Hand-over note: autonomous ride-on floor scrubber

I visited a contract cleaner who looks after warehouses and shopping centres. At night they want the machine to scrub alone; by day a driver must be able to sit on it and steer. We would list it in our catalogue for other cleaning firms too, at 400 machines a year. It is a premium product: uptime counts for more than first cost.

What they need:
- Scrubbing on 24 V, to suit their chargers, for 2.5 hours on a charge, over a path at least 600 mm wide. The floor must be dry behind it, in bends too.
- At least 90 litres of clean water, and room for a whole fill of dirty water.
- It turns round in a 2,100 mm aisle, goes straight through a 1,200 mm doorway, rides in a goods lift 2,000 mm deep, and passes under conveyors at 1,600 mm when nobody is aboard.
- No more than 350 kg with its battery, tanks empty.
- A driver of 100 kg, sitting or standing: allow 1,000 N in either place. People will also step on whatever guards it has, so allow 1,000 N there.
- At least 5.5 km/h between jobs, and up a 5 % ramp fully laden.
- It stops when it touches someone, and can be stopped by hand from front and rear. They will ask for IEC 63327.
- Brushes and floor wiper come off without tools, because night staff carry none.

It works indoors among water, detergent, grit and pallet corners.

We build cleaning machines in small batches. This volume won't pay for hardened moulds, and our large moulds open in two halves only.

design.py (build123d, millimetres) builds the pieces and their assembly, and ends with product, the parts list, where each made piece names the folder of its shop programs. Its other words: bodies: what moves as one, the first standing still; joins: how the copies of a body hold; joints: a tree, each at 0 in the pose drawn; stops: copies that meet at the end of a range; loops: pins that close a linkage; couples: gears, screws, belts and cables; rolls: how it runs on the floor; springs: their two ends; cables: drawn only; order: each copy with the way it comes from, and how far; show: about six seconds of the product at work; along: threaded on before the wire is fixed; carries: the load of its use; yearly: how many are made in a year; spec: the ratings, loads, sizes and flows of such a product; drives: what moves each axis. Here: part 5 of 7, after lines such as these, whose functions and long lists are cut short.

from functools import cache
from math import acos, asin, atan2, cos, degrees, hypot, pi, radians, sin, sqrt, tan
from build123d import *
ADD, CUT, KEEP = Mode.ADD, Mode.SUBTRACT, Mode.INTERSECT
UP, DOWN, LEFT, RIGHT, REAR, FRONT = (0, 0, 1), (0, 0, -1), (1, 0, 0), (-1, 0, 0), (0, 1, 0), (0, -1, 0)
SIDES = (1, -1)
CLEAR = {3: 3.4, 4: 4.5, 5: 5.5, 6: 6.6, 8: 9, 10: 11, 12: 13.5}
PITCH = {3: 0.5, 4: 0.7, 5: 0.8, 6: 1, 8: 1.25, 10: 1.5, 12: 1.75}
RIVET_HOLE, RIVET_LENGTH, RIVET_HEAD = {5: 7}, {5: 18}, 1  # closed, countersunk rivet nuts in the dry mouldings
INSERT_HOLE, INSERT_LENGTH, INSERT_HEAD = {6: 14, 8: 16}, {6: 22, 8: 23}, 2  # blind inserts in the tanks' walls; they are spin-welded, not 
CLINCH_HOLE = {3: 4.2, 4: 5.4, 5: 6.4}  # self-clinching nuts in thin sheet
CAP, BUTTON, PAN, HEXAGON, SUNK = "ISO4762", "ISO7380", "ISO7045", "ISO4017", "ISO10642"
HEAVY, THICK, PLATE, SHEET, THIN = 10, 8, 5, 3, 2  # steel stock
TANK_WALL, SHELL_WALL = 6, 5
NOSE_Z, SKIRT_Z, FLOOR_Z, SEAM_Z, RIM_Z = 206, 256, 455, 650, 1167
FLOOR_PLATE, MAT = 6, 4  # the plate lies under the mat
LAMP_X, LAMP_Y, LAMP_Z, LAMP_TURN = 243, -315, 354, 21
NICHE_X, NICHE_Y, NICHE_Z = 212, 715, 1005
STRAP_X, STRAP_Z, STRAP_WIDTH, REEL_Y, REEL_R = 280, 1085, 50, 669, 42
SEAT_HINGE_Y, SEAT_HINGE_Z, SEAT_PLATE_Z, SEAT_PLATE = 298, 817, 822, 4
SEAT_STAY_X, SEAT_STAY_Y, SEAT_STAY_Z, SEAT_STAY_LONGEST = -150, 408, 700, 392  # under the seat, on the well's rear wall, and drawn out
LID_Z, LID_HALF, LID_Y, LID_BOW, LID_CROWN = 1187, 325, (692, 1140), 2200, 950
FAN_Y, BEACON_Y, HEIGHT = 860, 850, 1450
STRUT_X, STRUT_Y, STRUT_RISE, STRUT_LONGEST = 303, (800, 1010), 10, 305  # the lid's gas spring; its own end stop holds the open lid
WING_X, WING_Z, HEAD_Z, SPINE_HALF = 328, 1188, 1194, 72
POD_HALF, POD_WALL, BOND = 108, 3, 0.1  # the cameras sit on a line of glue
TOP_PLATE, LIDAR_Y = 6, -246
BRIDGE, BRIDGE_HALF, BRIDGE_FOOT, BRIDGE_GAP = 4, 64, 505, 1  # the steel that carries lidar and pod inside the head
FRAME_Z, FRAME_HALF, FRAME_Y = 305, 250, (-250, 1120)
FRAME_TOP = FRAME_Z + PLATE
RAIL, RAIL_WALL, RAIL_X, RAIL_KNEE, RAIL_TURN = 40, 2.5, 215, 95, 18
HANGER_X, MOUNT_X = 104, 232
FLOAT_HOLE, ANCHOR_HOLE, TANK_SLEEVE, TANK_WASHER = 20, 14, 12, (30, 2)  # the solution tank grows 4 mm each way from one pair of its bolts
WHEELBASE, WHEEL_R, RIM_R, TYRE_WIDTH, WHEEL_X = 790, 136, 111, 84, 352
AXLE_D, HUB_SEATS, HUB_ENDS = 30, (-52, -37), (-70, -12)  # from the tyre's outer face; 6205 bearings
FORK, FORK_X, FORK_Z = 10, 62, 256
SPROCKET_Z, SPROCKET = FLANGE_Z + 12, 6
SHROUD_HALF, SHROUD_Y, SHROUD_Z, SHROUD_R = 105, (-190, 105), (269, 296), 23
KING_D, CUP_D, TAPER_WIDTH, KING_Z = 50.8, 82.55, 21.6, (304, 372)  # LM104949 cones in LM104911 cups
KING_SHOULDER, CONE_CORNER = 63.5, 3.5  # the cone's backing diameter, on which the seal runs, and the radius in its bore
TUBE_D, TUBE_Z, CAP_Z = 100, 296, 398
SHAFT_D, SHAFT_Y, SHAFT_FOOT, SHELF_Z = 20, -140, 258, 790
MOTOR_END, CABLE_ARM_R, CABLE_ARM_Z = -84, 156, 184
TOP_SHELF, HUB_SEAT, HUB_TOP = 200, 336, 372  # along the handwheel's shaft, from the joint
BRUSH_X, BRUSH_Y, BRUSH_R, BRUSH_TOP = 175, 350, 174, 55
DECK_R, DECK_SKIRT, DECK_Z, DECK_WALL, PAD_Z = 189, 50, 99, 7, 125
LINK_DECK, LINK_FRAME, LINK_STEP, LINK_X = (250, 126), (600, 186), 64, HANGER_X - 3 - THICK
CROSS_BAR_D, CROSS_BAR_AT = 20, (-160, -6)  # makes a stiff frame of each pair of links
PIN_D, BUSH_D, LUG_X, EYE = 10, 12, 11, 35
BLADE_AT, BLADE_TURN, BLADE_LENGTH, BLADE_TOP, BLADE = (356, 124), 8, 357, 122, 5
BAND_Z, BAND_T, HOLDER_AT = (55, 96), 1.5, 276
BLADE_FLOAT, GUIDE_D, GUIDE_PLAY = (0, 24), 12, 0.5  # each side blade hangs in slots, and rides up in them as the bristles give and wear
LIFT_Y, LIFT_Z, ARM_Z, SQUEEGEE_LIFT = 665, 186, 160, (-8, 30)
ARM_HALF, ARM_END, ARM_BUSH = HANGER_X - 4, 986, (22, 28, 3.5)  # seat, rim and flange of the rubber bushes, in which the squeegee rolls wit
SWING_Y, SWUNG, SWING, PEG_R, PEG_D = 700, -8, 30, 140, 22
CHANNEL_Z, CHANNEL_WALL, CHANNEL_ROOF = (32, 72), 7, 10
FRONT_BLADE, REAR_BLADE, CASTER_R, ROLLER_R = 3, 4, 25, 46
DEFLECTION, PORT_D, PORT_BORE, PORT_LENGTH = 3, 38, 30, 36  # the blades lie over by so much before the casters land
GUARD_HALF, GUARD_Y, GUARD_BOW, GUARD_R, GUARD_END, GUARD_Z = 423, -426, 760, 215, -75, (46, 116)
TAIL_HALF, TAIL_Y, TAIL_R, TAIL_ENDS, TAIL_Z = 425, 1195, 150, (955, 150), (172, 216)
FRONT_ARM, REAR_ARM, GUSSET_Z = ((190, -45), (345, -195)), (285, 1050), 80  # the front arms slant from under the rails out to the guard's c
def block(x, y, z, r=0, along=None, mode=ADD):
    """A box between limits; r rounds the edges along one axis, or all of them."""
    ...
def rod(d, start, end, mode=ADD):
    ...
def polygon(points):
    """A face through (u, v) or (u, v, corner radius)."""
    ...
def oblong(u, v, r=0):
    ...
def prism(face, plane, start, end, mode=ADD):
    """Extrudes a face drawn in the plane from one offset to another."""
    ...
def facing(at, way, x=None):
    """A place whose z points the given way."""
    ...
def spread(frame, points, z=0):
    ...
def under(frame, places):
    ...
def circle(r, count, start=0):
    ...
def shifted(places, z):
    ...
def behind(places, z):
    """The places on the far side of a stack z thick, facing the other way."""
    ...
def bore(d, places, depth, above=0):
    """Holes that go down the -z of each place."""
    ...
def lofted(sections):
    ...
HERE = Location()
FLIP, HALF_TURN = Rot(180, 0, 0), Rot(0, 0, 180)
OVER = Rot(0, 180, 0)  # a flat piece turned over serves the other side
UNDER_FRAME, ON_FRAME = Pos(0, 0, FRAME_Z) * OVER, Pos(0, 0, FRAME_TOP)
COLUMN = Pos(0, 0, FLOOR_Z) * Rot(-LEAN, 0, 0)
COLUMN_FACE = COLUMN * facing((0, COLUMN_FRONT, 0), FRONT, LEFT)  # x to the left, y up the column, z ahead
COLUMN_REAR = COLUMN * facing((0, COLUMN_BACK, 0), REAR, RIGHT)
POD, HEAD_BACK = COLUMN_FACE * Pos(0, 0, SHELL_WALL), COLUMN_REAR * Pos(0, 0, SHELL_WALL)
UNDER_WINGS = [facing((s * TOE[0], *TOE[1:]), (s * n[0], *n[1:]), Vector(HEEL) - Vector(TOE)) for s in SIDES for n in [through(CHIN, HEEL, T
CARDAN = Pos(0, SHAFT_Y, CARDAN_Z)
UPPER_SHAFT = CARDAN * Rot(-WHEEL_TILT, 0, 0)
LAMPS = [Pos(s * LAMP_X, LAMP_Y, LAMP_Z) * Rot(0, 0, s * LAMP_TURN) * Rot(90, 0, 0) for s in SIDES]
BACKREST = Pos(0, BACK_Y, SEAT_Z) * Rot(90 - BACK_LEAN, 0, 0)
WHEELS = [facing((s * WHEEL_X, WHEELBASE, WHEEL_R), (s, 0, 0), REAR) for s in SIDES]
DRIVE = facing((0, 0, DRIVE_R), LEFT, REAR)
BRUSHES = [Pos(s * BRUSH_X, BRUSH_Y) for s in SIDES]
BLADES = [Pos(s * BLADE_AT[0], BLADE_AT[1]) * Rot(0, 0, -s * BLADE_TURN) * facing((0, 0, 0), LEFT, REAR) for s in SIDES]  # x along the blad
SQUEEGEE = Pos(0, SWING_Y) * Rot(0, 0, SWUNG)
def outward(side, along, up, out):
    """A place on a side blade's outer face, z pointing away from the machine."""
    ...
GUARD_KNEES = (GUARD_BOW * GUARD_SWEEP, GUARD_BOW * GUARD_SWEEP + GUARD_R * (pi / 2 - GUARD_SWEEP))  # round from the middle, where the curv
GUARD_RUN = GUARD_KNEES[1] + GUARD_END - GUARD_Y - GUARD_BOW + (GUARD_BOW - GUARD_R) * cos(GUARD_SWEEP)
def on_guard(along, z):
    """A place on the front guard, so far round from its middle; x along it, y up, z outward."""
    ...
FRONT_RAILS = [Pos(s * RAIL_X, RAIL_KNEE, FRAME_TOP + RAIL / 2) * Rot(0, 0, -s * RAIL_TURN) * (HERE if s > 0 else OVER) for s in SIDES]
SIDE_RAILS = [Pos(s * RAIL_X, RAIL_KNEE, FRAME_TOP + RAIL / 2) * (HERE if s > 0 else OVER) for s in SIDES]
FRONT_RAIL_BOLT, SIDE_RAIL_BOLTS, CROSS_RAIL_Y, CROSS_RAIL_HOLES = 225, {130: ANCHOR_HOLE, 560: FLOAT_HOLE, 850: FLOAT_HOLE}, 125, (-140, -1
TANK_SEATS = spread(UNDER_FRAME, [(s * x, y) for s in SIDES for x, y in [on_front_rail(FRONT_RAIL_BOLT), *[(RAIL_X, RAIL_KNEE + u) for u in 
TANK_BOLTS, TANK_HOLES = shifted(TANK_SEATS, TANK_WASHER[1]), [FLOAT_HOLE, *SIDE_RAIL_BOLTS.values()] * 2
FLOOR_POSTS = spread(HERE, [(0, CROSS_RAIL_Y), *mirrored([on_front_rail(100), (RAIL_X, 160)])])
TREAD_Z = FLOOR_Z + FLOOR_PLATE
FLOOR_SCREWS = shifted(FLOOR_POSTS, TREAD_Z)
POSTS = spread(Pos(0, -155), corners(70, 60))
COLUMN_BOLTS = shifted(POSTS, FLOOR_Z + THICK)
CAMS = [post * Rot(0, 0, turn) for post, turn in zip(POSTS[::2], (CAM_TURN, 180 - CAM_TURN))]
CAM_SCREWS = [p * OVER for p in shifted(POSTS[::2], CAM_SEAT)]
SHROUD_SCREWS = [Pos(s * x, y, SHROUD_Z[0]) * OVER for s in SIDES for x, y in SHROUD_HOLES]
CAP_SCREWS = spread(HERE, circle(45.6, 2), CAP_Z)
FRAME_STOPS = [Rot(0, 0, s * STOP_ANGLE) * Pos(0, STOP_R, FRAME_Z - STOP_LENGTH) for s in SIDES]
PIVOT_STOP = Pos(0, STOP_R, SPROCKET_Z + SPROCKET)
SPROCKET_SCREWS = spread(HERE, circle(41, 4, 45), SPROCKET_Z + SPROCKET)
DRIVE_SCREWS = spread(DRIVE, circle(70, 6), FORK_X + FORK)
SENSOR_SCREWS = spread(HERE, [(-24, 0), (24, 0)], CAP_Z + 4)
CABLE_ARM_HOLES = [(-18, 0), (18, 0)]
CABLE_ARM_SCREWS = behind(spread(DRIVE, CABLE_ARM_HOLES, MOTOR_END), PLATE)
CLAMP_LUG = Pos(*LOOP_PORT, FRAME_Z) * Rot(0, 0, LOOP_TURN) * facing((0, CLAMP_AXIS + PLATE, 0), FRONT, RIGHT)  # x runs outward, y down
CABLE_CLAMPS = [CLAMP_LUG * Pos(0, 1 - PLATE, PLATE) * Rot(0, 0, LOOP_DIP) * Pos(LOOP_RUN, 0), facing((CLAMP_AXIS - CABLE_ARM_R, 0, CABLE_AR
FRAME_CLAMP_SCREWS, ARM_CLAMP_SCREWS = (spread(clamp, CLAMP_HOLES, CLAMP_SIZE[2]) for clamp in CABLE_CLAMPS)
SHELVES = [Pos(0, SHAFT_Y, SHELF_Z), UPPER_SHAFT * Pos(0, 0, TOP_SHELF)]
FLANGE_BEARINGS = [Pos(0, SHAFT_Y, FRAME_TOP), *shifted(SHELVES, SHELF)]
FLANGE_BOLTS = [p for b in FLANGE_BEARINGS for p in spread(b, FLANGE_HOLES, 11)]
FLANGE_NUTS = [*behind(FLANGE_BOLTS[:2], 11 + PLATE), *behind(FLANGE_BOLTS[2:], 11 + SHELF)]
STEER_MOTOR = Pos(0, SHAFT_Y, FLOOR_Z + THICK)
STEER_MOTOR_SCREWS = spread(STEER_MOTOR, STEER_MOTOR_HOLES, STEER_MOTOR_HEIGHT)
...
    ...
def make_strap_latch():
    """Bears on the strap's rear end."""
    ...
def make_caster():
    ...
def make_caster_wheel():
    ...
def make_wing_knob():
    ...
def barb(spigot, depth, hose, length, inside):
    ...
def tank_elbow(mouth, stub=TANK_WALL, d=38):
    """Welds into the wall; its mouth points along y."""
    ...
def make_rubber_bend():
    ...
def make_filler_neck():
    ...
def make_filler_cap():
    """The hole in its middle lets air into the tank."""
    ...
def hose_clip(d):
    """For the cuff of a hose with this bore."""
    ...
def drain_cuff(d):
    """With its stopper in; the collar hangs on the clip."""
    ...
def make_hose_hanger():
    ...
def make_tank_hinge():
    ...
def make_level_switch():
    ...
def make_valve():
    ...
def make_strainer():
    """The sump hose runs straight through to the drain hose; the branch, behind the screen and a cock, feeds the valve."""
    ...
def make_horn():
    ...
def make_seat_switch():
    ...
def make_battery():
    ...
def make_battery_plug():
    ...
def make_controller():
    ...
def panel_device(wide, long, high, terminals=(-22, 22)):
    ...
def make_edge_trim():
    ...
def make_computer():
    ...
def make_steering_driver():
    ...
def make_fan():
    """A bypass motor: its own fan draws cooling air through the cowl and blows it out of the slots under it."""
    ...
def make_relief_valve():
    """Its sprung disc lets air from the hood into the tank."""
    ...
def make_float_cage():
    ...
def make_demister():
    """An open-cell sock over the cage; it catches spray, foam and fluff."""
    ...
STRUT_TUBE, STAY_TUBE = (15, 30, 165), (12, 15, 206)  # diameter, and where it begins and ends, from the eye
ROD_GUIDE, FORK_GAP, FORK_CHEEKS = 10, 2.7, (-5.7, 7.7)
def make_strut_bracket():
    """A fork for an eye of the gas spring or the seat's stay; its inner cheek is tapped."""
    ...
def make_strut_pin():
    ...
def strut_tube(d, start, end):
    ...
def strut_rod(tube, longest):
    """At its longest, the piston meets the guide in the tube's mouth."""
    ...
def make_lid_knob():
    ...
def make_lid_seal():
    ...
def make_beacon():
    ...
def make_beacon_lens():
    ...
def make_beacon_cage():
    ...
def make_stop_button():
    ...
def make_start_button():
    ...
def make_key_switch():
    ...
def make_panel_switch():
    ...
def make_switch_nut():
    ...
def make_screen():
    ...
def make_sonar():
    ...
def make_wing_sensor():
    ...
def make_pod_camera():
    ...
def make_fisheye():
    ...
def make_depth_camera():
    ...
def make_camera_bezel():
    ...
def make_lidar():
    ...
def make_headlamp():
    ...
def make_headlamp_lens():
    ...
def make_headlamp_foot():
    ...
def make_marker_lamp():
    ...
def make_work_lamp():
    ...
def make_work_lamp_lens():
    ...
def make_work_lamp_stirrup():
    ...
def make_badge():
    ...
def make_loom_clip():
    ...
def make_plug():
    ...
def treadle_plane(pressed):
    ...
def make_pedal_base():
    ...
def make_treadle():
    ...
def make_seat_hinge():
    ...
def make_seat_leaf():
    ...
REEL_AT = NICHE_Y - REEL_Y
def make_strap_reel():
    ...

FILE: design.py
def make_strap():
    end = NICHE_Y - CATCHES[0].position.Y - 13
    with BuildPart() as strap:
        block((-0.6, 0.6), (-STRAP_WIDTH / 2, STRAP_WIDTH / 2), (REEL_AT + REEL_R - 8, end))
        rod(7, (0, -STRAP_WIDTH / 2, end), (0, STRAP_WIDTH / 2, end))
    return strap.part


def make_strap_catch():
    with BuildPart() as catch:
        add(flat(oblong((-26, 26), (-9, 9), 6), 4, [(CLEAR[5], CATCH_HOLES)]))
        block((-9, 9), (-31, 26), (0, 23), 3, Axis.Y)
        block((-4, 4), (-27, 30), (5, 20), mode=CUT)
        block((-1.2, 1.2), (-28, 30), (5, 24), mode=CUT)
    return catch.part


def along_guard(section):
    """Sweeps a section of (out, up) round the front guard."""
    marks = [-GUARD_RUN, *[-k for k in reversed(GUARD_KNEES)], *GUARD_KNEES, GUARD_RUN]
    at = lambda u: on_guard(u, 0).position
    path = Wire([Edge.make_line(at(a), at(b)) if k in (0, 4) else Edge.make_three_point_arc(at(a), at((a + b) / 2), at(b)) for k, (a, b) in enumerate(zip(marks, marks[1:]))])
    add(Solid.sweep(on_guard(-GUARD_RUN, 0) * Rot(0, -90, 0) * polygon(section), path))


def make_front_bumper():
    top = GUARD_Z[1]
    with BuildPart() as edge:
        along_guard([(0, top - 17), (14, top - 17, 7), (14, top + 4, 10), (-SHEET, top + 4), (-SHEET, top), (0, top)])
    return edge.part


def make_rear_bumper():
    with BuildPart() as edge:
        prism(tail_section(0, 14), Plane.XY, -11, 11)
        fillet([e for e in edge.edges() if abs(e.center().Z) > 10 and e.length > 15 and e.distance_to(tail_section(-SHEET, SHEET)) > 15], 8)
    return edge.part

def make_bristle_skirt():
    low, tufts = GUARD_Z[0], 96
    step = 2 * GUARD_RUN / tufts
    tuft = lofted([Plane.XZ.offset(-z) * oblong((-wide, wide), out) for z, wide, out in ((2, step / 2 - 0.1, (6, 18)), (low - 11, step / 2 - 1, (-4.5, 0)))])
    with BuildPart() as skirt:
        along_guard([(-6, low - 12), (1, low - 12), (1, low), (-SHEET, low), (-SHEET, low + 22), (-6, low + 22)])
        add([tuft.moved(on_guard((k + 0.5) * step - GUARD_RUN, 0)) for k in range(tufts)])
        bore(CLEAR[6], SKIRT_SCREWS, 8)
    return skirt.part


# ======================================================================== Fasteners: standard, thread, length, places
SCREWS = {  # those without a lock nut have a patch of thread locker
    "Tank bolt": (HEXAGON, 8, 60, TANK_BOLTS), "Floor screw": (SUNK, 6, 16, FLOOR_SCREWS), "Tie bolt": (HEXAGON, 8, 20, TIE_BOLTS), "Column bolt": (CAP, 10, 25, COLUMN_BOLTS),
    "Sprocket screw": (CAP, 8, 30, SPROCKET_SCREWS), "Drive screw": (CAP, 8, 20, DRIVE_SCREWS), "Angle sensor screw": (CAP, 4, 10, SENSOR_SCREWS), "Pivot cap screw": (CAP, 4, 35, CAP_SCREWS),
    "Eccentric screw": (CAP, 10, 40, CAM_SCREWS), "Chain guard screw": (CAP, 5, 45, SHROUD_SCREWS),
    "Bearing bolt": (HEXAGON, 10, 30, FLANGE_BOLTS), "Steering motor screw": (CAP, 6, 55, STEER_MOTOR_SCREWS),
    "Cable arm screw": (CAP, 6, 16, CABLE_ARM_SCREWS), "Frame clamp screw": (CAP, 6, 45, FRAME_CLAMP_SCREWS), "Arm clamp screw": (CAP, 6, 45, ARM_CLAMP_SCREWS),
    "Front guard bolt": (HEXAGON, 10, 20, FRONT_GUARD_BOLTS), "Guard bolt": (HEXAGON, 8, 30, GUARD_BOLTS), "Skirt screw": (BUTTON, 6, 16, SKIRT_SCREWS),
    "Deck bolt": (HEXAGON, 8, 25, YOKE_BOLTS + BRACKET_BOLTS), "Gearbox screw": (CAP, 8, 20, GEARBOX_SCREWS), "Holder screw": (BUTTON, 6, 20, HOLDER_BOLTS), "Latch screw": (BUTTON, 6, 20, LATCH_SCREWS),
    "Swing bolt": (HEXAGON, 12, 160, [Pos(0, SWING_Y, SPINDLE_FOOT) * FLIP]),
    "Band screw": (BUTTON, 5, 12, under(SQUEEGEE, FRONT_BAND_SCREWS + REAR_BAND_SCREWS + FLAP_SCREWS)), "Roller bracket screw": (BUTTON, 6, 20, under(SQUEEGEE, END_SCREWS)),
    "Roller screw": (BUTTON, 8, 35, shifted(under(SQUEEGEE, ROLLERS), ROLLER_SLEEVE[-1][1])),
    "Battery bolt": (CAP, 8, 25, BATTERY_BOLTS), "Panel screw": (CAP, 5, 10, PANEL_SCREWS), "Device screw": (CAP, 5, 12, DEVICE_SCREWS),
    "Board screw": (PAN, 3, 6, spread(BOARD, BOARD_HOLES, BOARD_COVER_TOP)), "Hanger screw": (CAP, 5, 10, HANG_SCREWS),
    "Hose clip screw": (BUTTON, 6, 20, CLIP_SCREWS[:1]), "Cuff clip screw": (BUTTON, 6, 10, CLIP_SCREWS[1:]), "Hose hanger screw": (BUTTON, 6, 16, shifted(HOSE_HANGERS, THIN)),
    "Headlamp screw": (CAP, 6, 35, LAMP_SCREWS), "Strut screw": (BUTTON, 6, 16, STRUT_SCREWS), "Lid strut screw": (BUTTON, 5, 16, LID_STRUT_SCREWS), "Seat stay screw": (BUTTON, 5, 8, SEAT_STAY_SCREWS),
    "Seat hinge screw": (BUTTON, 6, 20, SEAT_HINGE_SCREWS), "Seat screw": (BUTTON, 5, 10, SEAT_PLATE_SCREWS), "Seat switch screw": (BUTTON, 4, 8, SEAT_SWITCH_SCREWS), "Backrest screw": (BUTTON, 6, 45, BACKREST_SCREWS),
    "Reel screw": (BUTTON, 6, 20, REEL_SCREWS), "Lug screw": (BUTTON, 6, 25, LUG_SCREWS), "Lid screw": (BUTTON, 5, 20, LID_SCREWS + HOOD_SCREWS),
    "Fan screw": (CAP, 5, 20, FAN_SCREWS), "Beacon screw": (BUTTON, 5, 20, BEACON_SCREWS),
    "Cover screw": (BUTTON, 5, 8, COVER_SCREWS), "Loom clip screw": (BUTTON, 5, 12, LOOM_SCREWS), "Sonar screw": (PAN, 3, 8, SONAR_SCREWS), "Name plate screw": (PAN, 3, 10, NAME_PLATE_SCREWS), "Hatch screw": (BUTTON, 4, 8, HATCH_SCREWS),
    "Computer screw": (BUTTON, 5, 10, BACK_SCREWS), "Door screw": (BUTTON, 5, 8, DOOR_SCREWS), "Head screw": (BUTTON, 5, 12, HEAD_SCREWS), "Wing screw": (BUTTON, 5, 16, WING_SCREWS + WING_COVER_SCREWS), "Wing sensor screw": (BUTTON, 4, 8, WING_SENSOR_SCREWS),
    "Carrier screw": (BUTTON, 5, 16, CARRIER_SCREWS), "Pod screw": (BUTTON, 4, 8, shifted(under(POD, POD_SCREWS), BOND / 2)),
    "Desk screw": (BUTTON, 5, 16, CONTROL_SCREWS + CATCH_SCREWS), "Top screw": (BUTTON, 5, 20, SCREEN_SCREWS + TOP_SCREWS),
    "Lidar screw": (CAP, 4, 8, LIDAR_SCREWS), "Gooseneck screw": (BUTTON, 5, 8, GOOSENECK_SCREWS), "Work lamp screw": (BUTTON, 6, 16, WORK_LAMP_SCREWS)}
NUTS = {  # ISO 7040
    "Bearing nut": (10, FLANGE_NUTS), "Guard nut": (8, behind(GUARD_BOLTS, HEAVY + PLATE)), "Skirt nut": (6, behind(SKIRT_SCREWS, 2 * SHEET)), "Battery nut": (8, behind(BATTERY_BOLTS, 8 + PLATE)),
    "Deck nut": (8, behind(YOKE_BOLTS + BRACKET_BOLTS, PLATE + DECK_WALL)), "Blade nut": (6, behind(BLADE_STUDS, BAND_T + BLADE + SHEET) + behind(LATCHES, SHEET)), "Holder nut": (6, shifted(GUIDE_SLEEVES, GUIDE_LENGTH + SLEEVE_FLANGE)),
    "Caster nut": (8, shifted(under(SQUEEGEE, CASTERS), CHANNEL_Z[1] + THICK - DEFLECTION - CASTER_HEIGHT)), "Swing nut": (12, [Pos(0, SWING_Y, BOSS_Z[1])]), "Handwheel nut": (12, [UPPER_SHAFT * Pos(0, 0, HUB_TOP + HUB_WASHER[2])]),
    "Work lamp nut": (6, shifted([WORK_LAMP], 5)), "Pedal nut": (6, shifted(PEDAL_STUDS, FLOOR_PLATE + MAT + 4))}
SET_NUTS = {f"{kind} M{d}": [(host, p) for host, sizes in table.items() for p in sizes.get(d, [])]
            for kind, table, sizes in (("Tank insert", INSERTS, INSERT_HOLE), ("Rivet nut", RIVET_NUTS, RIVET_HOLE), ("Clinch nut", CLINCH_NUTS, CLINCH_HOLE)) for d in sizes}

WHEEL_BEARINGS = [w * Pos(0, 0, z) for w in WHEELS for z in (HUB_SEATS[0] - 15, HUB_SEATS[1])]
PIVOT_BEARINGS = [Pos(0, 0, KING_Z[0]), Pos(0, 0, KING_Z[1]) * FLIP]
PIN_CLIPS = [*shifted(LINK_PINS, -LINK_GRIP - 1.02), *shifted(RAM_PINS, -RAM_GRIP - 1.02)]
HINGE_CLIPS = [p * way * Pos(0, 0, CLIP_AT + 0.05) for p in HINGE_PINS for way in (HERE, FLIP)]
CASTER_AXLES = [SQUEEGEE * c * facing((0, TRAIL, CASTER_R - CASTER_HEIGHT), LEFT) for c in CASTERS]
HEADLAMPS = [p * Pos(0, 0, -17) * Rot(0, -s * LAMP_TURN, 0) * Pos(0, 0, 17) for p, s in zip(LAMPS, SIDES)]
SWITCH_NUTS = [*behind([FRONT_STOP, KEY_SWITCH, DIRECTION, SCRUB], THIN), *behind([REAR_STOP, START], SHELL_WALL)]
TAILS = [Pos(0, 0, sum(TAIL_Z) / 2) * way for way in (HERE, OVER)]


def at(places, piece):
    return [place * piece for place in places]


def upright(x, t):
    """Places for a pair of plates t thick that stand x from the middle."""
    return [facing((u, 0, 0), LEFT, REAR) for u in (x, -x - t)]


def lying(z, t):
    """Places for a plate on the left and the same one, turned over, on the right."""
    return [Pos(0, 0, z), Pos(0, 0, z + t) * OVER]


def screws(name):
    return at(SCREWS[name][3], screw(*SCREWS[name][:3]))


def nuts(name):
    return at(NUTS[name][1], lock_nut(NUTS[name][0]))


def set_nuts(name, piece):
    return at([p for _, p in SET_NUTS[name]], piece)


if __name__ == "__main__":
    assembly = Compound(children=[
        make_frame_plate(),  # Frame plate-1
        *at(SIDE_RAILS, make_side_rail()),  # Side rail
        *at(FRONT_RAILS, make_front_rail()),  # Front rail
        Pos(0, CROSS_RAIL_Y, FRAME_TOP + RAIL / 2) * make_cross_rail(),  # Cross rail-1
        make_pivot_tube(),  # Pivot tube-1
        Pos(0, 0, FRAME_TOP) * make_pivot_doubler(),  # Pivot doubler-1
        *at(POSTS, make_column_post()),  # Column post
        *at(GUARD_PADS, make_guard_pad()),  # Guard pad
        *at(FLOOR_POSTS, make_floor_post()),  # Floor post
        *at(upright(MOUNT_X, THICK), make_axle_mount()),  # Axle mount
        *at(upright(HANGER_X, PLATE), make_link_hanger()),  # Link hanger
        *at(cheeks(RAMS), make_actuator_gallows()),  # Actuator gallows
        facing((0, WHEELBASE, WHEEL_R), LEFT, REAR) * make_rear_axle(),  # Rear axle-1
        *at([*FRAME_STOPS, PIVOT_STOP], make_steering_stop()),  # Steering stop
        *at(spread(ON_FRAME, CABLE_PORTS), grommet(34, PLATE, 28)),  # Frame grommet
        *at([facing((x, CROSS_RAIL_Y + RAIL / 2, FRAME_TOP + RAIL / 2), REAR) for x in CROSS_RAIL_HOLES], grommet(24, RAIL, 21)),  # Rail grommet

        *at(WHEELS, make_wheel_centre()),  # Wheel centre
        *at(WHEELS, make_rear_tyre()),  # Rear tyre
        *at(WHEELS, make_hub_cap()),  # Hub cap
        *at(WHEELS, make_bearing_spacer()),  # Bearing spacer
        *at(WHEEL_BEARINGS, ring(25, 33.6, 0, 15)),  # Wheel bearing inner ring
        *at(WHEEL_BEARINGS, ring(34.1, 52, 0, 15)),  # Wheel bearing outer ring
        *at(shifted(WHEELS, AXLE_GROOVE - WHEEL_X + 0.05), circlip(23.9, 31, 1.2, 4)),  # Axle circlip

        make_kingpin(),  # Kingpin-1
        make_drive_fork(),  # Drive fork-1
        Pos(0, 0, SPROCKET_Z) * make_pivot_sprocket(),  # Pivot sprocket-1
        *screws("Sprocket screw"),  # Sprocket screw
        *at(PIVOT_BEARINGS, make_pivot_cone()),  # Pivot bearing cone
        *at(PIVOT_BEARINGS, make_pivot_cup()),  # Pivot bearing cup
        Pos(0, 0, TUBE_Z + 0.5) * ring(KING_SHOULDER, CUP_D, 0, 7),  # Pivot seal-1
        Pos(0, 0, KING_Z[1]) * make_pivot_nut(),  # Pivot nut-1
        make_magnet_holder(),  # Magnet holder-1
        Pos(0, 0, MAGNET_Z) * make_magnet(),  # Angle magnet-1
        make_pivot_cap(),  # Pivot cap-1
        *screws("Pivot cap screw"),  # Pivot cap screw
        Pos(0, 0, CAP_Z) * make_angle_sensor(),  # Angle sensor-1
        *screws("Angle sensor screw"),  # Angle sensor screw
        DRIVE * make_wheel_drive(),  # Traction motor-1
        DRIVE * make_drive_wheel(),  # Drive wheel-1
        DRIVE * make_drive_brake(),  # Traction brake-1
        DRIVE * make_drive_encoder(),  # Traction encoder-1
        *screws("Drive screw"),  # Drive screw
        make_cable_arm(),  # Cable arm-1
        *screws("Cable arm screw"),  # Cable arm screw
        *at(CABLE_CLAMPS, make_cable_clamp()),  # Cable clamp
        CLAMP_LUG * make_clamp_lug(),  # Clamp lug-1
        *screws("Frame clamp screw"),  # Frame clamp screw
        *screws("Arm clamp screw"),  # Arm clamp screw

        Pos(0, SHAFT_Y) * make_steering_shaft(),  # Steering shaft-1
        Pos(0, SHAFT_Y) * make_shaft_sprocket(),  # Shaft sprocket-1
        make_chain(),  # Steering chain-1
        *at(CAMS, make_chain_eccentric()),  # Chain eccentric
        *screws("Eccentric screw"),  # Eccentric screw
        *at(lying(SHROUD_Z[0], THIN), make_chain_guard_floor()),  # Chain guard floor
        *at(lying(SHROUD_Z[0] + THIN, SHROUD_WALL), make_chain_guard_wall()),  # Chain guard wall
        *at(behind(SHROUD_SCREWS, THIN), ring(5.3, 10, 0, FRAME_Z - SHROUD_Z[0] - THIN)),  # Chain guard spacer
        *screws("Chain guard screw"),  # Chain guard screw
        *at(shifted(SHAFT_PINS, -16), spring_pin(6, 32)),  # Shaft pin
        *at(FLANGE_BEARINGS, make_flange_bearing()),  # Flange bearing housing
        *at(FLANGE_BEARINGS, make_flange_bearing_ring()),  # Flange bearing inner ring
        *screws("Bearing bolt"),  # Bearing bolt
        *nuts("Bearing nut"),  # Bearing nut
        STEER_MOTOR * make_steering_motor(),  # Steering motor-1
        STEER_MOTOR * make_steering_motor_sleeve(),  # Steering motor output-1
        *screws("Steering motor screw"),  # Steering motor screw
        *at([CARDAN * FLIP, UPPER_SHAFT * Rot(0, 0, 90)], make_joint_yoke()),  # Universal joint yoke
        UPPER_SHAFT * make_joint_cross(),  # Universal joint cross-1
        UPPER_SHAFT * make_handwheel_shaft(),  # Handwheel shaft-1
        KEY * make_key(),  # Handwheel key-1
        UPPER_SHAFT * make_handwheel(),  # Handwheel-1
        UPPER_SHAFT * Pos(0, 0, HUB_TOP) * ring(*HUB_WASHER[:2], 0, HUB_WASHER[2]),  # Handwheel washer-1
        *nuts("Handwheel nut"),  # Handwheel nut
        BOOT * make_shaft_boot(),  # Shaft boot-1

        make_front_guard(),  # Front guard-1
        *at(lying(GUSSET_Z, THICK), make_front_gusset()),  # Front gusset
        *at(FRONT_ARMS, make_front_guard_arm()),  # Front guard arm
        *at(shifted(GUARD_PADS, THICK), make_front_guard_flange()),  # Front guard flange
        *screws("Front guard bolt"),  # Front guard bolt
        make_front_bumper(),  # Front safety edge-1
        make_bristle_skirt(),  # Bristle skirt-1
        *screws("Skirt screw"),  # Skirt screw
        *nuts("Skirt nut"),  # Skirt nut
        *at(TAILS, make_rear_guard()),  # Rear guard
        *at(lying(TAIL_Z[0], HEAVY), make_rear_gusset()),  # Rear gusset
        *at(REAR_ARMS, make_rear_guard_arm()),  # Rear guard arm
        *at(shifted(REAR_ARMS, -HEAVY), make_rear_guard_flange()),  # Rear guard flange
        *at(TAILS, make_rear_bumper()),  # Rear safety edge
        *screws("Guard bolt"),  # Guard bolt
        *nuts("Guard nut"),  # Guard nut

        make_deck(),  # Deck-1
        make_deck_yoke(),  # Deck yoke-1
        *at(cheeks(RAM_EYES), make_actuator_lug()),  # Actuator lug
        *screws("Deck bolt"),  # Deck bolt
        *nuts("Deck nut"),  # Deck nut
        *at(DECK_INLETS, barb(12, DECK_WALL, 13, 28, 8)),  # Deck inlet
        *at(LINKS, make_deck_link()),  # Deck link
        *at([link * Pos(*CROSS_BAR_AT, -2 * LINK_X) for link in LINKS[:2]], make_link_cross_bar()),  # Link cross bar
        *at(LINK_PINS, make_link_pin()),  # Link pin
        *at(shifted(LINK_PINS_FRAME + LINK_PINS_DECK, THICK + 0.5 - LINK_GRIP), bush(PIN_D + 0.06, BUSH_D, THICK, 1.8, 18)),  # Link bush
        *at(RAM_PINS, make_actuator_pin()),  # Actuator pin
        *at(PIN_CLIPS, circlip(8, 16, 1, 6.5)),  # Pin clip
        *at(RAMS, make_actuator()),  # Lift actuator
        *at(RAM_EYES, make_actuator_rod()),  # Lift actuator rod
        *at(BRUSHES, make_brush_motor()),  # Brush motor
        *at(BRUSHES, make_brush_shaft()),  # Brush motor shaft
        *screws("Gearbox screw"),  # Gearbox screw
        *at(BRUSHES, make_brush_hub()),  # Brush hub
        *at([b * facing((0, -22.5, HUB_PIN_Z), REAR) for b in BRUSHES], spring_pin(8, 45)),  # Hub pin
        *at([p for b in BRUSHES for p in spread(b, DRIVE_PEGS, BRUSH_TOP - 10)], spring_pin(8, 20)),  # Drive peg
        *at(BRUSHES, make_brush()),  # Disc brush
        *at(BLADE_BRACKETS, make_blade_bracket()),  # Blade bracket
        *at([BLADES[0] * Pos(0, 0, -BLADE - SHEET), BLADES[1] * Pos(0, 0, BLADE)], make_blade_holder()),  # Blade holder
        *screws("Holder screw"),  # Holder screw
        *at(behind(HOLDER_STUDS, 0), make_stud(20)),  # Holder stud
        *at(BLADE_ROLLERS, make_blade_roller()),  # Blade roller
        *at(GUIDE_SLEEVES, flanged_sleeve(CLEAR[6], GUIDE_LENGTH, 20, GUIDE_D)),  # Guide sleeve
        *nuts("Holder nut"),  # Holder nut
        *at([BLADES[0] * Pos(0, 0, -BLADE), BLADES[1]], make_side_blade()),  # Side blade
        *at([outward(1, 0, 0, 0), outward(-1, BLADE_LENGTH, 0, 0)], make_blade_strap()),  # Blade strap
        *at(behind(BLADE_STUDS, 0), make_stud(20)),  # Strap stud
        *at(LATCHES, make_strap_latch()),  # Strap latch
        *screws("Latch screw"),  # Latch screw
        *nuts("Blade nut"),  # Blade nut

        make_lift_arm(),  # Lift arm-1
        Pos(0, SWING_Y, ARM_Z + PLATE) * make_lift_arm_doubler(),  # Lift arm doubler-1
        Pos(0, SWING_Y) * make_swing_boss(),  # Swing boss-1
        *at(shifted(LIFT_PINS, ARM_HALF - HANGER_X - PLATE), make_arm_bush()),  # Arm bush
        *at(SPRING_POSTS, make_spring_post()),  # Spring post

        facing(SPRING_ENDS[0], SPRING_WAY) * make_centring_spring(),  # Centring spring-1
        Pos(0, SWING_Y) * make_swing_pin(),  # Swing pin-1
        *screws("Swing bolt"),  # Swing bolt
        *nuts("Swing nut"),  # Swing nut
        SQUEEGEE * Pos(0, 0, CHANNEL_Z[1]) * make_swing_arm(),  # Swing arm-1
        SQUEEGEE * make_swing_sleeve(),  # Swing sleeve-1
        SQUEEGEE * Pos(0, PEG_R) * make_swing_peg(),  # Swing peg-1
        *at(under(SQUEEGEE, [Pos(0, 0, SLEEVE_TOP), Pos(0, 0, CHANNEL_Z[1]) * FLIP]), bush(*SWING_BUSH, 30)),  # Swing bush
        SQUEEGEE * make_squeegee_body(),  # Squeegee body-1
        SQUEEGEE * make_front_blade(),  # Front blade-1
        SQUEEGEE * make_rear_blade(),  # Rear blade-1
        SQUEEGEE * make_front_band(),  # Front band-1
        SQUEEGEE * make_rear_band(),  # Rear band-1
        *at(under(SQUEEGEE, FLAPS), make_end_flap()),  # End flap
        *screws("Band screw"),  # Band screw
        SQUEEGEE * PORT * make_suction_port(),  # Suction port-1
        *at(under(SQUEEGEE, MOUNT_KNOBS + END_KNOBS), make_wing_knob()),  # Wing knob
        *at(under(SQUEEGEE, END_BRACKETS), make_roller_bracket()),  # Roller bracket
        *screws("Roller bracket screw"),  # Roller bracket screw
        *at(under(SQUEEGEE, ROLLERS), make_roller_sleeve()),  # Roller sleeve
        *at(under(SQUEEGEE, ROLLERS), make_end_roller()),  # End roller
        *screws("Roller screw"),  # Roller screw
        *at(under(SQUEEGEE, CASTERS), make_caster()),  # Caster fork
        *at(CASTER_AXLES, make_caster_wheel()),  # Caster wheel
        *nuts("Caster nut"),  # Caster nut

        make_solution_tank(),  # Solution tank-1
        make_recovery_tank(),  # Recovery tank-1
        *set_nuts("Tank insert M8", tank_insert(8)),  # Tank insert M8
        *set_nuts("Tank insert M6", tank_insert(6)),  # Tank insert M6
        *set_nuts("Rivet nut M5", rivet_nut(5)),  # Rivet nut M5
        *at(TANK_SEATS, ring(8.4, TANK_SLEEVE, -PLATE - RAIL, 0)),  # Tank sleeve
        *at(TANK_SEATS, ring(8.4, TANK_WASHER[0], 0, TANK_WASHER[1])),  # Tank washer
        *screws("Tank bolt"),  # Tank bolt
        *at(TIES, make_tie_plate()),  # Tie plate
        *at(TANK_HINGES, make_tank_hinge()),  # Tank hinge
        *at(STAY_EYES, eye_bolt(9, 5, EYE_AT)),  # Stay eye
        TANK_RING * eye_bolt(16, 6, 20),  # Tank ring-1
        *screws("Tie bolt"),  # Tie bolt
        OUTLET * tank_elbow(OUTLET_MOUTH, d=SUMP_D),  # Tank outlet-1
        *at(HOSE_HANGERS, make_hose_hanger()),  # Hose hanger
        *screws("Hose hanger screw"),  # Hose hanger screw
        FILLER * make_filler_neck(),  # Filler neck-1
        FILLER * Pos(0, 0, FILLER_HEIGHT) * make_filler_cap(),  # Filler cap-1
        DRAIN * tank_elbow(FLOOR_MOUTH),  # Floor elbow-1
        INLET * tank_elbow(ELBOW_MOUTH, INLET_STUB),  # Inlet elbow-1
        INLET * make_rubber_bend(),  # Rubber bend-1
        HOSE_CLIPS[0] * hose_clip(38),  # Hose clip-1
        *screws("Hose clip screw"),  # Hose clip screw
        CUFFS[0] * drain_cuff(38),  # Drain cuff-1
        HOSE_CLIPS[1] * hose_clip(SUMP_D),  # Cuff clip-1
        *screws("Cuff clip screw"),  # Cuff clip screw
        CUFFS[1] * drain_cuff(SUMP_D),  # Solution cuff-1
        *at(LEVEL_SWITCHES, grommet(SEAL_HOLE, TANK_WALL, 15)),  # Switch grommet
        *at(LEVEL_SWITCHES, make_level_switch()),  # Level switch
        VALVE * make_valve(),  # Water valve-1
        STRAINER * make_strainer(),  # Strainer-1
        HORN * make_horn(),  # Horn-1
        *screws("Hanger screw"),  # Hanger screw
        *at(LAMPS, make_lamp_cup()),  # Lamp cup
        *at(CONDUITS, make_lamp_conduit()),  # Lamp conduit
        *at(HEADLAMPS, make_headlamp()),  # Headlamp
        *at(HEADLAMPS, make_headlamp_lens()),  # Headlamp lens
        *at(LAMPS, make_headlamp_foot()),  # Headlamp foot
        *screws("Headlamp screw"),  # Headlamp screw
        Pos(0, 0, FLOOR_Z) * make_floor_plate(),  # Floor plate-1
        *screws("Floor screw"),  # Floor screw
        Pos(0, 0, TREAD_Z) * make_tread_mat(),  # Tread mat-1
        *at(PEDALS, make_pedal_base()),  # Pedal base
        *at([p * treadle_plane(0) for p in PEDALS], make_treadle()),  # Pedal treadle
        *at(shifted(PEDAL_STUDS, FLOOR_PLATE), ring(6.4, 11.5, 0, MAT)),  # Pedal spacer
        *at(PEDAL_STUDS, make_stud(25)),  # Pedal stud
        *nuts("Pedal nut"),  # Pedal nut

        BATTERY * make_battery(),  # Battery-1
        BATTERY_PLUG * make_battery_plug(),  # Battery plug-1
        *screws("Battery bolt"),  # Battery bolt
        *nuts("Battery nut"),  # Battery nut
        make_electrical_panel(),  # Electrical panel-1
        *screws("Panel screw"),  # Panel screw
        CONTROLLERS[0] * make_controller(),  # Traction controller-1
        CONTROLLERS[1] * make_controller(),  # Machine controller-1
        CONTACTOR * panel_device(56, 76, 62),  # Main contactor-1
        FUSE * panel_device(40, 76, 34, (-22, 0, 22)),  # Main fuse-1
        CONVERTER * panel_device(62, 76, 30),  # DC converter-1
        EDGE_RELAY * panel_device(34, 76, 28, (-20, -2)),  # Edge relay-1
        STEER_FUSE * panel_device(24, 64, 26),  # Steering fuse-1
        KEY_RELAY * panel_device(30, 44, 24, (-14, 0, 14)),  # Key relay-1
        make_edge_trim(),  # Edge trim-1
        *screws("Device screw"),  # Device screw
        BOARD * make_interface_board(),  # Interface board-1
        *at(spread(BOARD, BOARD_HOLES), standoff(STANDOFF)),  # Board spacer
        *at(spread(BOARD, BOARD_HOLES, BOARD_T + COVER_SPACER), standoff(COVER_SPACER)),  # Cover spacer
        BOARD * make_board_cover(),  # Board cover-1
        *screws("Board screw"),  # Board screw

        SEAT_HINGE * make_seat_hinge(),  # Seat hinge-1
        SEAT_HINGE * make_seat_leaf(),  # Seat hinge leaf-1
        *screws("Seat hinge screw"),  # Seat hinge screw
        Pos(0, 0, SEAT_PLATE_Z) * make_seat_plate(),  # Seat plate-1
        Pos(0, 0, SEAT_PLATE_Z + SEAT_PLATE) * make_seat_cushion(),  # Seat cushion-1
        *at(SEAT_FEET, make_seat_foot()),  # Seat foot
        SEAT_SWITCH * make_seat_switch(),  # Seat switch-1
        *screws("Seat screw"),  # Seat screw
        *screws("Seat switch screw"),  # Seat switch screw
        SEAT_STAY[0] * strut_tube(*STAY_TUBE),  # Seat stay-1
        SEAT_STAY[1] * strut_rod(STAY_TUBE, SEAT_STAY_LONGEST),  # Seat stay rod-1
        *screws("Seat stay screw"),  # Seat stay screw
        BACKREST * make_backrest(),  # Backrest-1
        *at(spread(BACKREST, BACKREST_HOLES), flanged_sleeve(CLEAR[6], BACKREST_FLOOR, 17)),  # Backrest sleeve
        *screws("Backrest screw"),  # Backrest screw
        *at(REELS, make_strap_reel()),  # Strap reel
        *at(REELS, make_strap()),  # Safety strap
        *screws("Reel screw"),  # Reel screw
        *at(CATCHES, make_strap_catch()),  # Strap catch

        make_lid(),  # Lid-1
        make_fan_hood(),  # Fan hood-1
        Pos(0, 0, LID_Z - SHEET) * make_lid_plate(),  # Lid plate-1
        *screws("Lid screw"),  # Lid screw
        *at(shifted(LID_SCREWS + HOOD_SCREWS, -1), ring(5.3, 10, 0, 1)),  # Lid washer
        make_lid_seal(),  # Lid seal-1
        *at(HINGE_LUGS, make_hinge_lug()),  # Hinge lug
        *screws("Lug screw"),  # Lug screw
        *at(HINGE_PINS, make_hinge_pin()),  # Hinge pin
        *at(HINGE_CLIPS, circlip(6, 12, 0.7, 5)),  # Hinge clip
        FAN * make_fan(),  # Vacuum fan-1
        DUCT * make_cooling_duct(),  # Cooling duct-1
        RELIEF * make_relief_valve(),  # Relief valve-1
        Pos(0, FAN_Y, LID_Z) * make_fan_gasket(),  # Fan gasket-1
        FLOAT_CAGE * make_float_cage(),  # Float cage-1
        FLOAT_CAGE * make_demister(),  # Demister-1
        *screws("Fan screw"),  # Fan screw
        BEACON * make_beacon(),  # Beacon base-1
        BEACON * make_beacon_lens(),  # Beacon lens-1
        BEACON * make_beacon_cage(),  # Beacon cage-1
        *screws("Beacon screw"),  # Beacon screw
        START * make_start_button(),  # Start button-1
        LID_KNOB * make_lid_knob(),  # Lid knob-1
        *at(STRUT_FEET, make_strut_bracket()),  # Strut bracket
        STRUT_EYES[0] * strut_rod(STRUT_TUBE, STRUT_LONGEST),  # Lid strut rod-1
        STRUT_EYES[1] * strut_tube(*STRUT_TUBE),  # Lid strut-1
        *at(STRUT_EYES, make_strut_pin()),  # Strut pin
        *screws("Strut screw"),  # Strut screw
        *screws("Lid strut screw"),  # Lid strut screw

        COLUMN * make_column_shell(),  # Column shell-1
        *set_nuts("Clinch nut M3", clinch_nut(3)),  # Clinch nut M3
        *set_nuts("Clinch nut M4", clinch_nut(4)),  # Clinch nut M4
        *set_nuts("Clinch nut M5", clinch_nut(5)),  # Clinch nut M5
        Pos(0, 0, FLOOR_Z) * make_column_foot(),  # Column foot-1
        *at(SHELVES, make_bearing_shelf()),  # Bearing shelf
        COLUMN * Pos(0, 0, BRIDGE_FOOT) * make_bridge_shelf(),  # Bridge shelf-1
        make_sensor_bridge(),  # Sensor bridge-1
        COLUMN_REAR * make_column_door(),  # Column door-1
        *screws("Door screw"),  # Door screw
        *screws("Column bolt"),  # Column bolt
        COLUMN * make_column_cover(),  # Column cover-1
        *screws("Cover screw"),  # Cover screw
        *at(SONARS, make_sonar()),  # Ultrasonic sensor
        *screws("Sonar screw"),  # Sonar screw
        HATCH * make_service_hatch(),  # Service hatch-1
        *screws("Hatch screw"),  # Hatch screw
        *at(PLUGS, make_plug()),  # Column plug
        *at(LOOM_SCREWS, make_loom_clip()),  # Loom clip
        *screws("Loom clip screw"),  # Loom clip screw
        *at(spread(HERE, FOOT_PORTS, FLOOR_Z + THICK), grommet(44, THICK, 40)),  # Foot grommet
        PEDAL_LEAD * grommet(14, THIN, 11),  # Column grommet-1
        TOP_LEAD * grommet(14, TOP_PLATE, 11),  # Top grommet-1
        COLUMN_FACE * make_name_plate(),  # Name plate-1
        *screws("Name plate screw"),  # Name plate screw
        BADGE * make_badge(),  # Badge-1
        COMPUTER * make_computer(),  # Navigation computer-1
        STEER_DRIVER * make_steering_driver(),  # Steering driver-1
        *screws("Computer screw"),  # Computer screw

        make_sensor_head(),  # Sensor head-1
        *at(shifted(HEAD_SEATS, -SHELL_WALL), flanged_sleeve(CLEAR[5], SHELL_WALL, 20)),  # Head sleeve
        *at(BRIDGE_SLEEVES, ring(5.3, SLEEVE_D, -SHELL_WALL - BRIDGE_GAP, 0)),  # Bridge sleeve
        *screws("Head screw"),  # Head screw
        *at(WINGS, make_wing_plate()),  # Wing plate
        *at([UNDER_WINGS[0], UNDER_WINGS[1] * Pos(0, 0, THIN) * FLIP], make_wing_cover()),  # Wing cover
        *screws("Wing screw"),  # Wing screw
        *at(WING_SENSORS, make_wing_sensor()),  # Side camera
        *screws("Wing sensor screw"),  # Wing sensor screw
        *at(MARKERS, make_marker_lamp()),  # Marker lamp
        POD * make_pod_carrier(),  # Pod carrier-1
        *screws("Carrier screw"),  # Carrier screw
        POD * make_sensor_pod(),  # Sensor pod-1
        *screws("Pod screw"),  # Pod screw
        POD * POD_CAMERA * make_pod_camera(),  # Front camera-1
        POD * FISHEYE * Pos(0, 0, BOND) * make_fisheye(),  # Fisheye camera-1
        *at(shifted(under(POD, DEPTH_CAMERAS), BOND), make_depth_camera()),  # Depth camera
        *at(shifted(under(POD, DEPTH_CAMERAS), BOND), make_camera_bezel()),  # Camera bezel
        CONTROL_PANEL * make_control_panel(),  # Control panel-1
        *at([FRONT_STOP, REAR_STOP], make_stop_button()),  # Emergency stop
        KEY_SWITCH * make_key_switch(),  # Key switch-1
        *at([DIRECTION, SCRUB], make_panel_switch()),  # Panel switch
        *at(SWITCH_NUTS, make_switch_nut()),  # Switch nut
        SCREEN * make_screen(),  # Touch screen-1
        Pos(0, 0, HEAD_Z) * make_top_plate(),  # Top plate-1
        *screws("Desk screw"),  # Desk screw
        *screws("Top screw"),  # Top screw
        LIDAR * make_lidar(),  # Lidar-1
        *screws("Lidar screw"),  # Lidar screw
        TOP * make_lamp_gooseneck(),  # Lamp gooseneck-1
        *screws("Gooseneck screw"),  # Gooseneck screw
        WORK_LAMP * make_work_lamp(),  # Work lamp-1
        WORK_LAMP * make_work_lamp_lens(),  # Work lamp lens-1
        WORK_LAMP * make_work_lamp_stirrup(),  # Work lamp stirrup-1
        *screws("Work lamp screw"),  # Work lamp screw
        *nuts("Work lamp nut"),  # Work lamp nut
    ])


# ======================================================================== The product
TEAL, GREY, BLACK = "#1090a8", "#6c6e70", "#202124"
STEEL, S355, C45, STAINLESS, PE, CAST = "mild steel S235", "structural steel S355", "steel C45", "stainless steel 304", "HDPE", "aluminium A356"
MADE = {
    (STEEL, f"{BLACK} paint"): ["Frame plate", "Side rail", "Front rail", "Cross rail", "Pivot tube", "Pivot doubler", "Guard pad", "Steering stop", "Column post", "Floor post", "Axle mount", "Link hanger", "Actuator gallows", "Rear axle",
                                "Clamp lug", "Cable arm", "Chain guard floor", "Chain guard wall", "Front guard", "Front guard flange", "Rear guard", "Rear gusset", "Rear guard arm", "Rear guard flange", "Deck yoke", "Actuator lug", "Blade bracket", "Blade holder",
                                "Lift arm", "Lift arm doubler", "Swing boss", "Spring post", "Swing sleeve", "Swing peg", "Roller bracket",
                                "Service hatch", "Wing plate", "Wing cover", "Pod carrier", "Control panel", "Lamp gooseneck", "Seat plate", "Tie plate"],
    (S355, f"{BLACK} paint"): ["Drive fork", "Front guard arm", "Front gusset", "Swing arm"], (S355, "zinc steel"): ["Deck link", "Link cross bar"],
    (STEEL, f"{TEAL} paint"): ["Column shell", "Column cover", "Column foot", "Bearing shelf", "Column door", "Bridge shelf", "Sensor bridge"],
    (STEEL, "zinc steel"): ["Bearing spacer", "Electrical panel"],
    (C45, "zinc steel"): ["Kingpin", "Chain eccentric", "Steering shaft", "Handwheel shaft", "Link pin", "Actuator pin", "Swing pin"], (C45, f"{BLACK} paint"): ["Pivot sprocket"],
    (STAINLESS, "stainless steel"): ["Blade strap", "Front band", "Rear band", "Hinge pin", "Roller sleeve", "Centring spring"],
    ("aluminium 6061-T6", "aluminium"): ["Pivot cap", "Brush hub", "Magnet holder"],
    ("aluminium 6061-T6", f"{TEAL} paint"): ["Top plate", "Hinge lug"], ("aluminium 6061-T6", "#77787a paint"): ["Suction port"],
    ("aluminium 5052-H32", f"{BLACK} paint"): ["Lid plate", "Floor plate"],
    (CAST, "#c9cbcd paint"): ["Wheel centre"], (CAST, f"{BLACK} paint"): ["Deck"], (CAST, "#77787a paint"): ["Squeegee body"],
    (PE, f"{GREY} plastic"): ["Solution tank"], (PE, f"{TEAL} plastic"): ["Recovery tank", "Lid", "Fan hood", "Sensor head"], (PE, "#4a4c4e plastic"): ["Lamp cup", "Lamp conduit"],
    ("ABS", "#2b2c30 plastic"): ["Sensor pod", "Name plate", "Board cover"], ("PA12", "#2b2c30 plastic"): ["Cooling duct"], ("acetal (POM)", "#77797c plastic"): ["Hub cap"], ("acetal (POM)", "#35363a plastic"): ["End roller", "Blade roller"],
    ("rubber NR", "#b8404e rubber"): ["Side blade", "Front blade", "Rear blade", "End flap"], ("rubber EPDM", "black rubber"): ["Tread mat", "Fan gasket"], ("rubber NR", "#2a2b2d rubber"): ["Rear tyre"],
    ("foam", f"{BLACK} plastic"): ["Seat cushion", "Backrest"], ("FR4", "green plastic"): ["Interface board"]}


def unit(bought, grams, finish=f"{BLACK} plastic", **more):
    return {"bought": bought, "grams": grams, "finish": finish, **more}


def threads(d, centres, start, end, male=False, pitch=None):
    return [{"male": male, "d": d, "pitch": pitch or PITCH[d], "from": [u, v, start], "to": [u, v, end]} for u, v in centres]


AXIS, ZINC, RUBBER = [(0, 0)], "zinc steel", "black rubber"
TRACTION = "wheel motor 24 V 800 W, geared 24:1, with 250 x 110 tyre, spring-applied brake and encoder"
STEERING = "hollow-shaft spur gear motor 24 V 150 W, 40:1, 20 N m, back-drivable, with encoder"
BRUSH_MOTOR = "right-angle gear motor 24 V 450 W, 12:1, 180 rpm"
ACTUATOR = "linear actuator 24 V 35 W, 1500 N, self-locking, with position feedback"
CARDAN_JOINT, FLANGE_UNIT, CASTER, PEDAL = "universal joint DIN 808, 20 mm bores", "flange bearing UCFL204", "caster 50 mm, M8 stem", "Hall pedal 5 V with return spring"
HEADLAMP, BLUE_LAMP, BEACON_UNIT = "LED headlamp 24 V 12 W on a swivel foot", "LED blue spot lamp 24 V 10 W with stirrup", "LED beacon 24 V 6 W with wire cage"
PIANO_HINGE, REEL = "stainless hinge 264 mm", "retractable belt reel, 50 mm webbing"
GAS_SPRING, TELESCOPIC_STAY = "damped gas spring 100 N, 205 to 305 mm, with end stop", "telescopic stay 222 to 392 mm, with end stop"
BOUGHT = {
    **{name: {"bought": f"{kind} M{d}x{length}", "finish": "blackened steel" if "strut" in name.lower() else "stainless steel"} for name, (kind, d, length, _) in SCREWS.items()},
    **{name: {"bought": f"ISO7040 M{d}"} for name, (d, _) in NUTS.items()},
    "Rivet nut M5": unit("sealed closed-end rivet nut M5, countersunk, for 5 mm", 3, "stainless steel", material=STAINLESS, set=True, threads=threads(5, AXIS, -SHELL_WALL - 2, 1 - RIVET_LENGTH[5])),
    **{f"Tank insert M{d}": unit(f"spin-weld plug with a blind stainless insert M{d}", 2 * d - 3, material=PE, threads=threads(d, AXIS, 0, 3 - length)) for d, length in INSERT_LENGTH.items()},
    "Tank sleeve": unit("spacer 8.4 x 12 x 45", 20, "stainless steel"), "Tank washer": unit("washer 8.4 x 30 x 2", 10, "stainless steel"),
    "Head sleeve": unit("flanged spacer 5.5 x 9 x 6.5, flange 20", 5, "stainless steel"), "Bridge sleeve": unit("spacer 5.3 x 9 x 6", 2, "stainless steel"),
    **{f"Clinch nut M{d}": {"bought": f"CLINCH M{d}"} for d in CLINCH_HOLE}, "Lid washer": {"bought": "NYLON M5"},
    **{name: unit(f"slotted spring pin ISO 8752 {size}", grams, "blackened steel", material="spring steel") for name, size, grams in (("Shaft pin", "6 x 32", 4), ("Hub pin", "8 x 45", 11), ("Drive peg", "8 x 20", 5))},
    "Chain guard spacer": unit("spacer 5.3 x 10 x 34", 15, ZINC), "Guide sleeve": unit("flanged spacer 6.6 x 12 x 7.5, flange 20", 7, "stainless steel"),
    "Handwheel washer": {"bought": "ISO7089 M12"}, "Holder stud": {"bought": "STUD M6x20"}, "Cable clamp": unit("clamp DIN 3015 group 2 for 13 mm, with cover plate", 50, material="PP"),
    "Pedal spacer": unit("spacer 6.4 x 11.5 x 4", 2, "stainless steel"), "Backrest sleeve": unit("flanged spacer 6.6 x 9 x 27.5", 8, "stainless steel"),
    "Pin clip": {"bought": "DIN6799 8"}, "Hinge clip": {"bought": "DIN6799 6"}, "Strap stud": {"bought": "STUD M6x20"}, "Pedal stud": {"bought": "STUD M6x25"}, "Seat foot": {"bought": "FOOT 20x10"},
    "Wheel bearing inner ring": {"bought": "BEARING 6205"}, "Wheel bearing outer ring": {"bought": "BEARING 6205"},
    "Axle circlip": unit("retaining ring DIN 471 25 x 1.2", 2, "blackened steel", material="spring steel", flexible=True),
    "Handwheel key": unit("parallel key DIN 6885 5 x 5 x 20", 4, "steel"),
    **{name: unit(f"hexagon spacer M3 x {length}, male and female", grams, "brass", threads=threads(3, AXIS, 0, -6) + threads(3, AXIS, -length, -length - 5, True))
       for name, length, grams in (("Board spacer", STANDOFF, 2), ("Cover spacer", COVER_SPACER, 4))},
    "Frame grommet": unit("grommet 34 x 5", 6, RUBBER, material="rubber"), "Column grommet": unit("grommet 14 x 2", 1, RUBBER, material="rubber"), "Column plug": unit("blanking plug 14", 1),
    "Loom clip": unit("cable clip for 6 mm with an M5 insert", 4, threads=threads(5, AXIS, -THIN, LOOM_EYE[1] - 6)),
    "Rail grommet": unit("grommet 24 x 40", 8, RUBBER, material="rubber"), "Top grommet": unit("grommet 14 x 6", 1, RUBBER, material="rubber"), "Foot grommet": unit("grommet 44 x 8", 7, RUBBER, material="rubber"),
    "Switch grommet": unit("sealing grommet 22 x 6 for a 16 mm stem", 4, RUBBER, material="rubber EPDM"),
    "Link bush": unit("flanged polymer plain bearing 10 x 12 x 8", 1), "Swing bush": unit("flanged polymer plain bearing 20 x 23 x 20", 4),
    "Arm bush": unit("flanged rubber bush 10 x 22 x 5 with a plain liner", 7, RUBBER, material="rubber NBR"), "Strap latch": unit("strap latch 85 mm", 40, "stainless steel"),
    "Pivot bearing cone": unit("tapered roller bearing cone LM104949", 300, "steel"), "Pivot bearing cup": unit("tapered roller bearing cup LM104911", 125, "steel"),
    "Pivot seal": unit("shaft seal 63.5 x 82.55 x 7 NBR", 35, RUBBER, material="rubber NBR"), "Pivot nut": unit("self-locking nut GUK M50 x 1.5", 160, "steel", threads=threads(KING_THREAD[0], AXIS, 0, 14, pitch=KING_THREAD[1])),
    "Angle sensor": unit("absolute magnetic angle sensor 5 V, for a gap of 0.5 to 3 mm", 40), "Angle magnet": unit("NdFeB encoder magnet 6 x 3, magnetised across its diameter", 0.6, "chrome"),
    "Traction motor": unit(TRACTION, 15000, f"{BLACK} paint", threads=threads(8, circle(70, 6), FORK_X, FORK_X - 12) + threads(6, CABLE_ARM_HOLES, MOTOR_END, MOTOR_END + 12)), "Drive wheel": unit(TRACTION, 6500, "#6f6c68 plastic"),
    "Traction brake": unit(TRACTION, 1400, ZINC), "Traction encoder": unit(TRACTION, 120),
    "Shaft sprocket": unit("sprocket No. 40, 10 teeth, 20 mm bore", 140, "blackened steel"), "Steering chain": unit("roller chain No. 40, 50 links", 410, "blackened steel", material="steel"),
    "Flange bearing housing": unit(FLANGE_UNIT, 340, f"{BLACK} paint"), "Flange bearing inner ring": unit(FLANGE_UNIT, 110, "steel"),
    "Steering motor": unit(STEERING, 3200, f"{BLACK} paint"), "Steering motor output": unit(STEERING, 250, "steel"),
    "Universal joint yoke": unit(CARDAN_JOINT, 220, "blackened steel"), "Universal joint cross": unit(CARDAN_JOINT, 70, "steel"),
    "Handwheel": unit("three-spoke steering wheel 312 mm with spinner knob", 1100), "Shaft boot": unit("shaft boot 50 x 20", 20, RUBBER, material="rubber"),
    "Front safety edge": unit("pressure-sensitive safety edge with 8.2 kohm end resistor, 1320 mm", 520, RUBBER, material="rubber EPDM"), "Rear safety edge": unit("pressure-sensitive safety edge for an 8.2 kohm loop, 450 mm", 160, RUBBER, material="rubber EPDM"),
    "Bristle skirt": unit("nylon strip brush, 1320 mm", 520, "#161616 plastic"),
    "Lift actuator": unit(ACTUATOR, 1500, f"{BLACK} paint"), "Lift actuator rod": unit(ACTUATOR, 250, "stainless steel"),
    "Brush motor": unit(BRUSH_MOTOR, 8800, "#74777a paint", threads=threads(8, GEARBOX_HOLES, PAD_Z, PAD_Z + 18)), "Brush motor shaft": unit(BRUSH_MOTOR, 500, "steel"),
    "Disc brush": unit("disc brush 350 mm, polypropylene, with water well and snap fingers", 1700, material="PP"),
    "Deck inlet": unit("hose barb 13 mm, M12 x 1.5", 20, "brass", material="brass", threads=threads(12, AXIS, 0, -DECK_WALL, True, INLET_PITCH)),
    "Wing knob": unit("wing knob M8 x 18", 25, "#f0a01c plastic", threads=threads(8, AXIS, 0, -18, True)),
    "Caster fork": unit(CASTER, 120, ZINC, threads=threads(8, AXIS, 0, CASTER_STEM, True)), "Caster wheel": unit(CASTER, 45, f"{GREY} plastic"),
    "Tank outlet": unit("spin-weld elbow 25 mm", 25, material=PE), "Filler neck": unit("spin-weld filler neck 60 mm", 30, material=PE), "Hose hanger": unit("rubber-lined hanger strap for 30 mm hose", 25, "stainless steel"),
    "Floor elbow": unit("spin-weld elbow 38 mm, long", 75, material=PE), "Inlet elbow": unit("spin-weld elbow 38 mm with inner stub", 70, material=PE),
    "Rubber bend": unit("rubber elbow 38 mm", 80, RUBBER, material="rubber EPDM"), "Demister": unit("open-cell foam filter sock 78 x 136", 15, "#3a3c3e plastic", material="foam"),

    "Filler cap": unit("vented push-on cap 60 mm", 25, RUBBER, material="rubber EPDM"), "Hose clip": unit("spring clip for 44 mm hose", 15, material="PA6"), "Cuff clip": unit("spring clip for 31 mm hose", 12, material="PA6"),
    "Solution cuff": unit("drain hose cuff 25 mm with stopper", 50, RUBBER, material="rubber EPDM"), "Drain cuff": unit("drain hose cuff 38 mm with stopper", 90, RUBBER, material="rubber EPDM"), "Tank hinge": unit("stainless hinge 100 x 36, cranked", 110, "stainless steel"),
    "Stay eye": unit("eye bolt M6 x 16", 14, "stainless steel", threads=threads(6, AXIS, 0, -16, True)), "Tank ring": unit("ring bolt M6 x 16, 38 mm", 30, f"{BLACK} paint", threads=threads(6, AXIS, 0, -16, True)),
    "Lid strut": unit(GAS_SPRING, 110, f"{BLACK} paint"), "Lid strut rod": unit(GAS_SPRING, 45, "blackened steel"), "Lid knob": unit("snap-in knob 18 mm", 5, "chrome", material="PA6"),
    "Seat stay": unit(TELESCOPIC_STAY, 85, "stainless steel"), "Seat stay rod": unit(TELESCOPIC_STAY, 45, "stainless steel"), "Relief valve": unit("snap-in vacuum relief valve 0.07 bar, 25 mm bore", 20, material="PP"),
    "Strut bracket": unit("clevis bracket for a 6 mm eye", 28, "blackened steel", threads=[{"male": False, "d": 5, "pitch": PITCH[5], "from": [-FORK_GAP, 0, STRUT_RISE], "to": [-FORK_CHEEKS[1], 0, STRUT_RISE]}]),
    "Strut pin": unit("shoulder screw 6 mm, M5", 5, "blackened steel", threads=threads(5, AXIS, FORK_GAP, FORK_CHEEKS[1], True)),
    "Level switch": unit("capacitive level switch 24 V, PNP", 25), "Water valve": unit("solenoid valve 24 V 8 W, two outlets", 260), "Strainer": unit("tee strainer, 25 mm run, 13 mm branch with shut-off cock", 220), "Horn": unit("horn 24 V 5 W", 90),
    "Headlamp": unit(HEADLAMP, 260), "Headlamp lens": unit(HEADLAMP, 30, "#dfe2e6 plastic"), "Headlamp foot": unit(HEADLAMP, 40),
